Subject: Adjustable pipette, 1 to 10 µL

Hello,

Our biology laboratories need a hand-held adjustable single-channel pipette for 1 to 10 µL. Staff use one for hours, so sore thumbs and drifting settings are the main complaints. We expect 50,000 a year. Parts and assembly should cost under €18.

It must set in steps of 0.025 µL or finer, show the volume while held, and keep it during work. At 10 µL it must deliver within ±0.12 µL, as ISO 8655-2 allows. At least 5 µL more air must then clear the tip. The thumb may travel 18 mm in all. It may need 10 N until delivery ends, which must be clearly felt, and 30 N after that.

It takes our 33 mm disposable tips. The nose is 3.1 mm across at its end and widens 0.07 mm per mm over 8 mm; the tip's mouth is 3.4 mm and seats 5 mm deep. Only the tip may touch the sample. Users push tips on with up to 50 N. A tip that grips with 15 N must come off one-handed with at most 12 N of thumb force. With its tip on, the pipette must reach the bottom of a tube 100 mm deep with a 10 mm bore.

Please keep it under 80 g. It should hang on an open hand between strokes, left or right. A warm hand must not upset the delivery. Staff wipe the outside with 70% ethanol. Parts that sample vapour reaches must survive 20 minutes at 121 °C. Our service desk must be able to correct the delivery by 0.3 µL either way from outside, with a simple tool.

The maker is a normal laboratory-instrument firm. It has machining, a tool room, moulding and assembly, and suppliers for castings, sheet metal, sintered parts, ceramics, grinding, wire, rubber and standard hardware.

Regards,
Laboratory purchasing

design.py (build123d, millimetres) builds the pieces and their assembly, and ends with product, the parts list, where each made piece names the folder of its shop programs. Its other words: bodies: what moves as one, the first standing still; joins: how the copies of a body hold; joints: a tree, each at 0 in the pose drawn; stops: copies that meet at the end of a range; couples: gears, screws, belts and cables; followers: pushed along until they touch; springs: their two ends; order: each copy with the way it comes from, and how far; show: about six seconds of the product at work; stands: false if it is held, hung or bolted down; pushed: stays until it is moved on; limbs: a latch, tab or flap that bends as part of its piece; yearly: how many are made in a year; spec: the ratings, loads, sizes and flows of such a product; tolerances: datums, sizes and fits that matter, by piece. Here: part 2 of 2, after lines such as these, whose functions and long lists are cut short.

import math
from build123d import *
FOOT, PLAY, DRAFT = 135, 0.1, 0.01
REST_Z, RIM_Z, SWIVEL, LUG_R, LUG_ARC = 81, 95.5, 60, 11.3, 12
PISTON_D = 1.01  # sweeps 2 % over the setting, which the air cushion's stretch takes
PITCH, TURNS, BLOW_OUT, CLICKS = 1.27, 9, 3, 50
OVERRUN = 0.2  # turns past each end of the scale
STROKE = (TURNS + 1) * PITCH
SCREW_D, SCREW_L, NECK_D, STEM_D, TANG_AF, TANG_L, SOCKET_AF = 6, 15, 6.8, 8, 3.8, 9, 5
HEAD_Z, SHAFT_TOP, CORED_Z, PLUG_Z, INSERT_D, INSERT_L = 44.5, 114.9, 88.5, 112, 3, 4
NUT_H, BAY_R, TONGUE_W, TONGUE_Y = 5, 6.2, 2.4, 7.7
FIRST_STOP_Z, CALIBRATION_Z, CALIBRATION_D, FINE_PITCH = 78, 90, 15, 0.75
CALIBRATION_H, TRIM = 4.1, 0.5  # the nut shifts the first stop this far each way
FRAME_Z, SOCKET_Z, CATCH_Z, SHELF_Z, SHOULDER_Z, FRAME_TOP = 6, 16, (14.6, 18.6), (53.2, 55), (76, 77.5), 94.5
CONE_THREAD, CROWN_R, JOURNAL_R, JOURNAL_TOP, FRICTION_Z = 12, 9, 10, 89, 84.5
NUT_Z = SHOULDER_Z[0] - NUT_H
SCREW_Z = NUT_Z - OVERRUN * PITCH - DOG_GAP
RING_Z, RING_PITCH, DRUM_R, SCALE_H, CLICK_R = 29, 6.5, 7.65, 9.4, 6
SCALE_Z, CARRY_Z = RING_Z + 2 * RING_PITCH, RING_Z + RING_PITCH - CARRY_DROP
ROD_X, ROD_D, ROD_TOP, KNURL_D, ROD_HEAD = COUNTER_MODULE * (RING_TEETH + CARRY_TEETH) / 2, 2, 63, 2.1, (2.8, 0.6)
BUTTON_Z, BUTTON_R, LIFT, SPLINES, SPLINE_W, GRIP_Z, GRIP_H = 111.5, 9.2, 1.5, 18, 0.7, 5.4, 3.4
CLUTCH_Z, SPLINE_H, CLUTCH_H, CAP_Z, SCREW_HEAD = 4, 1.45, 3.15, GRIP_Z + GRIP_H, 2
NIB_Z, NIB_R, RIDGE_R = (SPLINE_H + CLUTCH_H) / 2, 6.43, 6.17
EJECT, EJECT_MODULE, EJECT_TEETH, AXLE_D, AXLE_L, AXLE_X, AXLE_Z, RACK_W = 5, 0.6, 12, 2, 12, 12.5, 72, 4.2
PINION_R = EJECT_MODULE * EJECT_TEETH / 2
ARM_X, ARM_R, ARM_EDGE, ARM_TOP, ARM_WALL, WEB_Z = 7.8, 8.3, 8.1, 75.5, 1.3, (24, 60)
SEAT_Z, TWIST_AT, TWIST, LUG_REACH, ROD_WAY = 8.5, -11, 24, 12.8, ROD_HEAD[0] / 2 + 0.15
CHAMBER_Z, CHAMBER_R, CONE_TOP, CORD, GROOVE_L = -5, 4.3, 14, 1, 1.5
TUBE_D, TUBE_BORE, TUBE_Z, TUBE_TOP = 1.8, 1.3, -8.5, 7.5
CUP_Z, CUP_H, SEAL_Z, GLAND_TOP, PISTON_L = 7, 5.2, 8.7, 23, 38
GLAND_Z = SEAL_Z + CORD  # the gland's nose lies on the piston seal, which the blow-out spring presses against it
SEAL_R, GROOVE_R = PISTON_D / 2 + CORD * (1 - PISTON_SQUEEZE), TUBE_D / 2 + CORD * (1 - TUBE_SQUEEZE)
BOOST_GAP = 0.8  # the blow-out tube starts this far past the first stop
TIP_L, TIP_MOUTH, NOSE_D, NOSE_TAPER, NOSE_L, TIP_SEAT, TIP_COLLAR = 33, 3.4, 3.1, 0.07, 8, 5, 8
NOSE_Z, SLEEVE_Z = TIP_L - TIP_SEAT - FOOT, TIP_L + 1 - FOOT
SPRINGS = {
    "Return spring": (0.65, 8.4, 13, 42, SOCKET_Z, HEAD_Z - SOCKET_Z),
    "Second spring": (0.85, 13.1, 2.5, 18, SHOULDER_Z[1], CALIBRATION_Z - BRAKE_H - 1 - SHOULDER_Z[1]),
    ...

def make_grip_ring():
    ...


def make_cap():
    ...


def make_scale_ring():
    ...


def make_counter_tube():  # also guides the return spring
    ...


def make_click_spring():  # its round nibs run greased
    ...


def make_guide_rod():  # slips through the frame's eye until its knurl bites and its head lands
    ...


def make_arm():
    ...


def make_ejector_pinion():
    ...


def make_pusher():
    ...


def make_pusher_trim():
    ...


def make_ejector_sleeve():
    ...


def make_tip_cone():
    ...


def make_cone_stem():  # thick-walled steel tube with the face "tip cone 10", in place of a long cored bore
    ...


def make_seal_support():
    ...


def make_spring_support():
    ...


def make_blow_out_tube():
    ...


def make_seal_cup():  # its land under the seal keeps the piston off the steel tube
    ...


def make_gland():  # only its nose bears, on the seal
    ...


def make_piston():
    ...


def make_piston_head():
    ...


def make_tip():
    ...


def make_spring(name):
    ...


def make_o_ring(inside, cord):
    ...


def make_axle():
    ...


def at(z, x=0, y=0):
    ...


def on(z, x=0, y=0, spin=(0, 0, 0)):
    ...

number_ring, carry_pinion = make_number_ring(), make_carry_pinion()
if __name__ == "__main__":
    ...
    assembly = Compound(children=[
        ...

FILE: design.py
        on(BUTTON_Z + GRIP_Z) * make_grip_ring(),  # Grip ring-1
        on(BUTTON_Z + CAP_Z) * make_cap(),  # Cap-1
        on(SOCKET_Z) * make_counter_tube(),  # Counter tube-1
        on(SCALE_Z) * make_scale_ring(),  # Scale ring-1
        *[on(SCALE_Z - k * RING_PITCH) * number_ring for k in (1, 2)],  # Number ring
        *[on(CARRY_Z + k * RING_PITCH, ROD_X) * carry_pinion for k in (1, 0)],  # Carry pinion
        on(SCALE_Z + SCALE_H) * make_click_spring(),  # Click spring-1
        on(FRAME_Z, ROD_X) * make_guide_rod(),  # Guide rod-1
        on(0) * make_arm(),  # Arm-1
        on(SEAT_Z, ROD_X) * make_spring("Ejector spring"),  # Ejector spring-1
        on(AXLE_Z, AXLE_X, spin=(90, 0, 0)) * make_ejector_pinion(),  # Ejector pinion-1
        on(AXLE_Z, AXLE_X, AXLE_L / 2, spin=(90, 0, 0)) * make_axle(),  # Axle-1
        on(0) * make_pusher(),  # Pusher-1
        on(0) * make_pusher_trim(),  # Pusher trim-1
        on(0, spin=(0, 0, TWIST_AT)) * make_ejector_sleeve(),  # Ejector sleeve-1
        on(0) * make_tip_cone(),  # Tip cone-1
        on(0) * make_cone_stem(),  # Cone stem-1
        on(CHAMBER_Z - GROOVE_L + 0.6) * make_o_ring(TUBE_D, CORD),  # Tube seal-1
        on(CHAMBER_Z) * make_seal_support(),  # Seal support-1
        on(SPRINGS["Blow-out spring"][4]) * make_spring("Blow-out spring"),  # Blow-out spring-1
        on(TUBE_Z) * make_blow_out_tube(),  # Blow-out tube-1
        on(CUP_Z) * make_seal_cup(),  # Seal cup-1
        on(SEAL_Z + CORD / 2) * make_o_ring(round(PISTON_D), CORD),  # Piston seal-1
        on(GLAND_Z) * make_gland(),  # Gland-1
        on(CONE_TOP) * make_spring_support(),  # Spring support-1
        on(SOCKET_Z) * make_spring("Return spring"),  # Return spring-1
        on(HEAD_Z) * make_piston(),  # Piston-1
        on(HEAD_Z) * make_piston_head(),  # Piston head-1
        on(-FOOT) * make_tip(),  # Tip-1
    ])

WHITE, GREY, BLUE, PINK = "#ecebe6 plastic", "#d9d7cd plastic", "#4f8fd0 plastic", "#c23c74 plastic"
POM, STEEL, UP, DOWN, FRONT, SIDE = "acetal (POM)", "stainless steel 316", [0, 0, 1], [0, 0, -1], [0, -1, 0], [1, 0, 0]


def made(name, material, finish, **more):
    return {name: {"folder": name.lower().replace(" ", "_").replace("-", "_"), "material": material, "finish": finish, **more}}


def thread(male, d, pitch, z0, z1):
    return {"male": male, "d": d, "pitch": pitch, "from": [0, 0, z0], "to": [0, 0, z1]}


def joint(name, kind, parent, body, z, x=0, axis=UP, **more):
    return {"name": name, "type": kind, "on": parent, "moves": body, "at": at(z, x), "axis": axis, **more}


def put(copies, way, travel, **more):
    return {"put": [c if c[-1].isdigit() or c[0] == "@" else c + "-1" for c in copies.split(", ")],
            "from": way, "travel": travel, **more}


def spring(name, fixed, moving, x=0):
    seat, fitted = SPRINGS[name][4:]
    return {"copy": name + "-1", "from": [fixed, at(seat, x)], "to": [moving, at(seat + fitted, x)]}


def act(name, moves, grip, where, by, curve):
    return {"act": name, "joint": moves, "from": curve[0][0], "to": curve[-1][0],
            "grip": grip, "at": where, "hold": "Handle-1", "by": by,
            "curve": curve, "source": "worked"}


FULL, DIAL = STROKE + BLOW_OUT, [-360 * OVERRUN, 360 * (TURNS + OVERRUN)]
GRIP, THUMB = at(BUTTON_Z + GRIP_Z + GRIP_H / 2, BUTTON_R), at(BUTTON_Z + CAP_Z + 2.7)
ROLL = math.degrees(1 / PINION_R)
DETENT = [[0, 0.1], [0.1, 0.1], [0.35, 4.5], [0.4, 0.7], [1.1, 0.7], [1.2, -1.5], [LIFT, 0.1]]
product = {
    "name": "Adjustable single-channel pipette, 1-10 µL",
    "yearly": 50000,
    "stands": False,
    "pieces": {
        **made("Frame", "PBT-GF30", GREY, threads=[thread(False, CONE_THREAD, FINE_PITCH, FRAME_Z, CONE_TOP + 0.5),
                                                   thread(False, CALIBRATION_D, FINE_PITCH, FRAME_TOP, CALIBRATION_Z - TRIM)]),
        **made("Handle", "PP", WHITE), **made("Cover", "PP", WHITE),
        **made("Window", "PC", "clear"), **made("Tag holder", "PP", "clear"),
        **made("Name tag", "card", "#dedbd2 paint"),  # printed card
        **made("Trim ring", "PP", BLUE), **made("Finger rest", "PP", WHITE), **made("Top ring", POM, GREY),
        **made("Calibration nut", POM, GREY, threads=[thread(True, CALIBRATION_D, FINE_PITCH, 0, CALIBRATION_H)]),
        **made("Stop sleeve", POM, WHITE), **made("Adjustment nut", POM, WHITE, threads=[thread(False, SCREW_D, PITCH, 0, NUT_H)]),
        **made("Shaft", "PBT-GF30", GREY, threads=[thread(True, SCREW_D, PITCH, SCREW_Z, SCREW_Z + SCREW_L)]),
        **made("Spline sleeve", POM, WHITE), **made("Counter tube", "stainless steel 304", "stainless steel"),
        **made("Clutch", POM, WHITE), **made("Button", "PP", WHITE), **made("Grip ring", "PP", PINK), **made("Cap", "PP", WHITE),
        **made("Scale ring", "PA6", GREY), **made("Number ring", POM, GREY), **made("Carry pinion", "PBT-GF30", GREY),
        **made("Click spring", POM, WHITE, flexible=True), **made("Guide rod", STEEL, "stainless steel"),
        **made("Arm", POM, WHITE), **made("Ejector pinion", "PA6", WHITE),
        **made("Pusher", "PP", WHITE), **made("Pusher trim", "PP", BLUE),
        **made("Ejector sleeve", "PP", WHITE),
        **made("Tip cone", "PVDF", GREY, threads=[thread(True, CONE_THREAD, FINE_PITCH, CONE_TOP, FRAME_Z)]),
        **made("Cone stem", STEEL, "stainless steel"), **made("Seal support", "PVDF", WHITE),
        **made("Spring support", "PVDF", WHITE), **made("Blow-out tube", STEEL, "stainless steel"),
        **made("Seal cup", "PVDF", WHITE), **made("Gland", "PVDF", WHITE), **made("Piston", STEEL, "stainless steel"),
        **made("Piston head", "PVDF", WHITE), **made("Tip", "PP medical", "clear"),
        **{k: v for name in SPRINGS for k, v in made(name, "stainless spring steel 301", "stainless steel").items()},
        "Friction O-ring": {"bought": "ORING 17.5x1.5", "material": "silicone"},
        "Calibration O-ring": {"bought": "ORING 12x1", "material": "rubber FKM"},
        "Tube seal": {"bought": "ORING 1.8x1", "material": "rubber FKM"},
        "Piston seal": {"bought": "ORING 1x1", "material": "rubber FKM"},
        "Insert": {"bought": "INSERT M2x4"},
        "Clutch screw with thread lock": {"bought": "ISO4762 M2x10", "finish": "stainless steel"},
        "Axle": {"bought": "ISO2338 2x12", "finish": "stainless steel"},
    },
    "bodies": {
        "frame": ["Frame-1"], "rest": ["Finger rest-1"], "nut": ["Adjustment nut-1"],
        # the return spring only presses the piston head on the shaft, so it need not turn with it
        "shaft": ["Shaft-1", "Spline sleeve-1", "Insert-1", "Clutch-1", "Clutch screw with thread lock-1",
                  "Piston-1", "Piston head-1"],
        "button": ["Button-1", "Grip ring-1", "Cap-1"], "stop sleeve": ["Stop sleeve-1"],
        "calibration": ["Calibration nut-1", "Calibration O-ring-1"],
        "booster": ["Seal cup-1", "Blow-out tube-1", "Piston seal-1", "Gland-1"],
        "tenths": ["Scale ring-1"], "units": ["Number ring-1"], "tens": ["Number ring-2"],
        "first carry": ["Carry pinion-1"], "second carry": ["Carry pinion-2"],
        "arm": ["Arm-1", "Axle-1", "Ejector sleeve-1"], "pinion": ["Ejector pinion-1"],
        "pusher": ["Pusher-1", "Pusher trim-1"], "tip": ["Tip-1"],
    },
    "joins": [
        ["Handle-1", "Frame-1", "snap"], ["Cover-1", "Handle-1", "snap"],
        ["Top ring-1", "Frame-1", "snap"], ["Cap-1", "Button-1", "snap"],
        ["Ejector sleeve-1", "Arm-1", "snap"],  # a twist joint with a catch, which the user opens
        ["Guide rod-1", "Frame-1", "press"],  # knurled
        ["Insert-1", "Shaft-1", "press"],  # knurled and set in hot
        ["Axle-1", "Arm-1", "press"],  # light; the pusher shuts in both ends
        ["Pusher trim-1", "Pusher-1", "weld"],  # ultrasonic, at the trim's tongues
        ["Piston head-1", "Piston-1", "overmould"], ["Seal cup-1", "Blow-out tube-1", "overmould"],
        ["Tip cone-1", "Cone stem-1", "overmould"],
        ["Spline sleeve-1", "Shaft-1", "press"], ["Counter tube-1", "Frame-1", "press"],
    ],
    "joints": [
        joint("swivel", "hinge", "frame", "rest", FRICTION_Z, range=[-SWIVEL, SWIVEL],
              holds_by=["Friction O-ring-1", "Finger rest-1"]),
        # this is the stroke at 10 microlitres; each turn of the dial takes a pitch off it
        joint("plunge", "slide", "frame", "nut", NUT_Z, axis=DOWN, range=[0, FULL]),
        joint("volume", "screw", "nut", "shaft", NUT_Z, axis=DOWN, pitch=PITCH, range=DIAL, after={"lock.slide": LIFT},
              holds_by=["click left", "Scale ring-1"]),  # both arms of the click spring hold it
        # down, the button freewheels and can't shift the setting; raised, its splines turn the shaft
        joint("lock", "turn-slide", "shaft", "button", BUTTON_Z, range=[0, LIFT], holds_by=["detent back", "Button-1"]),
        joint("calibrate", "screw", "frame", "calibration", CALIBRATION_Z, axis=DOWN, pitch=FINE_PITCH,
              range=[s * 360 * TRIM / FINE_PITCH for s in (-1, 1)], holds_by=["Calibration O-ring-1", "Frame-1"]),
        joint("second stop", "slide", "calibration", "stop sleeve", FIRST_STOP_Z, axis=DOWN, range=[0, BLOW_OUT]),
        joint("boost", "slide", "frame", "booster", CUP_Z, axis=DOWN, range=[0, BLOW_OUT - BOOST_GAP]),
        joint("tenths", "hinge", "frame", "tenths", SCALE_Z, axis=DOWN),
        joint("first carry", "hinge", "frame", "first carry", CARRY_Z + RING_PITCH, ROD_X),
        joint("units", "hinge", "frame", "units", RING_Z + RING_PITCH, axis=DOWN),
        joint("second carry", "hinge", "frame", "second carry", CARRY_Z, ROD_X),
        joint("tens", "hinge", "frame", "tens", RING_Z, axis=DOWN),
        joint("eject", "slide", "frame", "pusher", AXLE_Z, AXLE_X, axis=DOWN, range=[0, 2 * EJECT]),
        # the arm runs on the guide rod; it is counted from the pusher, which it lags by half the travel
        joint("strip", "slide", "pusher", "arm", WEB_Z[1], ROD_X, range=[0, EJECT]),
        joint("roll", "hinge", "arm", "pinion", AXLE_Z, AXLE_X, axis=[0, 1, 0]),
        joint("tip", "slide", "frame", "tip", NOSE_Z, axis=DOWN, range=[0, 8], loose=True, holds_by=["Tip-1", "Cone stem-1"]),
    ],
    "stops": [
        {"joint": "swivel", "at": -SWIVEL, "between": ["Finger rest-1", "Frame-1"]},
        {"joint": "swivel", "at": SWIVEL, "between": ["Finger rest-1", "Frame-1"]},
        {"joint": "plunge", "at": 0, "between": ["Adjustment nut-1", "Frame-1"]},
        {"joint": "plunge", "at": FULL, "between": ["Shaft-1", "Stop sleeve-1"]},
        {"joint": "second stop", "at": BLOW_OUT, "between": ["Stop sleeve-1", "Frame-1"]},
        {"joint": "volume", "at": DIAL[0], "between": ["Spline sleeve-1", "Adjustment nut-1"]},
        {"joint": "volume", "at": DIAL[1], "between": ["Shaft-1", "Adjustment nut-1"]},
        {"joint": "lock.slide", "at": 0, "between": ["Cap-1", "Clutch screw with thread lock-1"]},
        {"joint": "lock.slide", "at": LIFT, "between": ["Button-1", "Clutch-1"]},
        {"joint": "boost", "at": 0, "between": ["Gland-1", "Spring support-1"]},
        {"joint": "eject", "at": 0, "between": ["Arm-1", "Frame-1"]},
        {"joint": "eject", "at": 2 * EJECT, "between": ["Arm-1", "Frame-1"]},
    ],
    "couples": [
        {"follows": "tenths", "drive": "volume", "ratio": 1, "between": ["Scale ring-1", "Spline sleeve-1"]},
        {"follows": "roll", "drive": "eject", "ratio": ROLL / 2, "between": ["Ejector pinion-1", "Frame-1"]},
        {"follows": "strip", "drive": "roll", "ratio": 1 / ROLL, "between": ["Ejector pinion-1", "Pusher-1"]},
    ],
    "followers": [
        {"joint": "second stop", "between": ["Stop sleeve-1", "Shaft-1"], "toward": -1},
        {"joint": "boost", "between": ["Gland-1", "Piston head-1"], "toward": -1},
        {"joint": "first carry", "between": ["Carry pinion-1", "Scale ring-1"], "pushed": True},
        {"joint": "units", "between": ["Number ring-1", "Carry pinion-1"], "pushed": True},
        {"joint": "second carry", "between": ["Carry pinion-2", "Number ring-1"], "pushed": True},
        {"joint": "tens", "between": ["Number ring-2", "Carry pinion-2"], "pushed": True},
        *[{"joint": f"click {side}", "between": [f"click {side}", "Scale ring-1"], "toward": -1} for side in ("left", "right")],
        *[{"joint": f"detent {side}", "between": [f"detent {side}", "Button-1"], "toward": -1} for side in ("back", "front")],
        {"joint": "tip", "between": ["Tip-1", "Ejector sleeve-1"], "pushed": True},
    ],
    "limbs": [
        *[{"name": f"click {side}", "of": "Click spring-1", "box": box,
           "at": [s * 6.6, -5.4, 0.8], "axis": [0, 0, -s], "range": [0, 4.5]}
          for side, s, box in (("left", -1, [[-8, -5.2, -1], [-5, 3, 3]]), ("right", 1, [[5, -5.2, -1], [8, 3, 3]]))],
        *[{"name": f"detent {side}", "of": "Clutch-1", "box": box, "at": [s * 2, s * 5.1, NIB_Z], "axis": UP, "range": [0, 4]}
          for side, s, box in (("back", 1, [[-4.5, 3.7, SPLINE_H], [2, 7, 4]]),
                               ("front", -1, [[-2, -7, SPLINE_H], [4.5, -3.7, 4]]))],
    ],
    "springs": [spring("Return spring", "frame", "shaft"), spring("Second spring", "frame", "stop sleeve"),
                spring("Blow-out spring", "frame", "booster"), spring("Ejector spring", "frame", "arm", ROD_X)],
    "order": [
        {"put": ["Frame-1"]},
        # the counter is meshed and timed in the open, on a nest
        {"group": "counter", "steps": [{"put": ["Number ring-2"]}, put("Carry pinion-2", UP, 10), put("Number ring-1", [-1, 0, 0], 20),
                                       put("Carry pinion-1", UP, 10), put("Scale ring", [-1, 0, 0], 20), put("Spline sleeve", UP, 12)]},
        put("@counter", FRONT, 25), put("Counter tube", DOWN, 45),
        put("Click spring", FRONT, 25), put("Adjustment nut", FRONT, 25),
        put("Second spring", UP, 25), put("Stop sleeve", UP, 25),
        {"group": "calibrator", "steps": [{"put": ["Calibration nut-1"]}, put("Calibration O-ring", DOWN, 5)]},
        {"group": "plunger", "steps": [{"put": ["Shaft-1"]}, put("Insert", UP, 10)]},
        put("@calibrator", UP, 10), put("@plunger", UP, 40), put("Ejector spring", SIDE, 15),
        {"group": "ejector", "steps": [{"put": ["Arm-1"]}, put("Pusher trim", UP, 40), put("Ejector pinion", UP, 12),
                                       put("Axle", FRONT, 15), put("Pusher", SIDE, 15)]},
        put("@ejector", SIDE, 20), put("Guide rod", DOWN, 65), put("Handle", DOWN, 85),
        put("Name tag", FRONT, 10), put("Tag holder, Window", FRONT, 10), put("Cover", FRONT, 10),
        put("Trim ring", UP, 40), put("Friction O-ring", UP, 35), put("Finger rest", UP, 40), put("Top ring", UP, 30),
        put("Button", UP, 10), put("Clutch", UP, 15), put("Clutch screw with thread lock", UP, 15),
        put("Grip ring", UP, 10), put("Cap", UP, 10),
        # seal cup, piston head and tip cone are moulded on their steel, not slid on
        {"group": "booster", "steps": [{"put": ["Blow-out tube-1"]}, put("Seal cup", UP, 10),
                                       put("Piston seal", UP, 10), put("Gland", UP, 10)]},
        {"group": "piston", "steps": [{"put": ["Piston-1"]}, put("Piston head", UP, 12)]},
        {"group": "pump", "steps": [{"put": ["Cone stem-1"]}, put("Tip cone", UP, 15), put("Tube seal", UP, 25),
                                    put("Seal support", UP, 25), put("Blow-out spring", UP, 25),
                                    put("@booster", UP, 30), put("Spring support", UP, 15),
                                    put("Return spring", UP, 15), put("@piston", UP, 45)]},
        put("@pump", DOWN, 50),
        put("Ejector sleeve", DOWN, 115, turn={"at": at(0), "axis": UP, "angle": TWIST}), put("Tip", DOWN, 10),
    ],
    "show": [
        {"move": {"plunge": STROKE}, "seconds": 0.8}, {"move": {"plunge": 0}, "seconds": 0.8},
        {"move": {"plunge": FULL}, "seconds": 1}, {"move": {"plunge": 0}, "seconds": 0.5},
        {"move": {"eject": 2 * EJECT}, "seconds": 0.6}, {"move": {"eject": 0}, "seconds": 0.4},
        {"move": {"lock.slide": LIFT, "swivel": SWIVEL}, "seconds": 0.6}, {"move": {"volume": 720}, "seconds": 1.5},
    ],
    "tolerances": {"Tip cone": {"features": [{"at": [GROOVE_R, 0, CHAMBER_Z - 0.9], "size": [-0.04, 0.04]}]},
                   "Seal cup": {"features": [{"at": [SEAL_R, 0, SEAL_Z - CUP_Z + 0.5], "size": [-0.04, 0.04]}]}},
    "spec": {
        "size": [None, None, 258],
        "mates": [["Cone stem-1", "tip cone 10"], ["Tip-1", "tip 10"]],
        "wetted": ["Tip-1", "Tip cone-1", "Cone stem-1", "Piston-1", "Blow-out tube-1",
                   "Seal cup-1", "Tube seal-1", "Piston seal-1"],
        "meets": ["water", "ethanol", "autoclave"], "range_c": [4, 121],  # only the cone and its pump are autoclaved
        "flows": [{"of": "air", "bar": 0.1, "in": at(TIP_L - 8 - FOOT),
                   "out": at(HEAD_Z - PISTON_L - 4), "bore": 1}],  # tip to piston
        "work": [{"drive": "eject", "by": "finger", "out": "strip", "travel": EJECT, "newtons": 15}],
        "loads": [{"joint": "plunge", "newtons": 30}, {"joint": "eject", "newtons": 15},
                  {"on": "Cone stem-1", "newtons": 50, "way": UP, "at": at(NOSE_Z)}],
        "acts": [
            act("swivel finger rest", "swivel", "Finger rest-1", at(100, -22),
                [["Friction O-ring-1", "Finger rest-1"]], [[0, 3], [SWIVEL, 2.5]]),
            act("unlock button", "lock.slide", "Grip ring-1", GRIP, ["detent back", "detent front"],
                DETENT),
            act("volume dial", "volume", "Grip ring-1", GRIP, ["click left", "click right"],
                [[0, 15], [3.6, 5], [7.2, 15], [360 * TURNS, 15]]),
            act("lock button", "lock.slide", "Cap-1", THUMB, ["detent back", "detent front"],
                [[LIFT - lift, force] for lift, force in DETENT]),
            act("tip on", "tip", "Tip-1", at(NOSE_Z, 2.2), [["Tip-1", "Cone stem-1"]], [[8, 0], [0.7, 0], [0, 10]]),
            act("plunger first stop", "plunge", "Cap-1", THUMB,
                ["Return spring-1", ["Piston seal-1", "Piston-1"]], [[0, 4], [STROKE, 7.3]]),
            act("draw up", "plunge", "Cap-1", THUMB, ["Return spring-1", ["Piston seal-1", "Piston-1"]],
                [[STROKE, -6.3], [0, -3]]),
            act("plunger blow-out", "plunge", "Cap-1", THUMB,
                ["Return spring-1", "Second spring-1", "Blow-out spring-1", ["Tube seal-1", "Blow-out tube-1"]],
                [[STROKE, 7.3], [STROKE + 0.05, 16.5], [STROKE + BOOST_GAP, 17.5], [STROKE + BOOST_GAP + 0.05, 20], [FULL, 25]]),
            act("tip eject", "eject", "Pusher-1", at(RIM_Z - 1.5, 16), ["Ejector spring-1", ["Tip-1", "Cone stem-1"]],
                [[0, 2], [2, 2.6], [2.1, 8], [3.4, 3], [2 * EJECT, 4.8]]),
        ],
    },
}
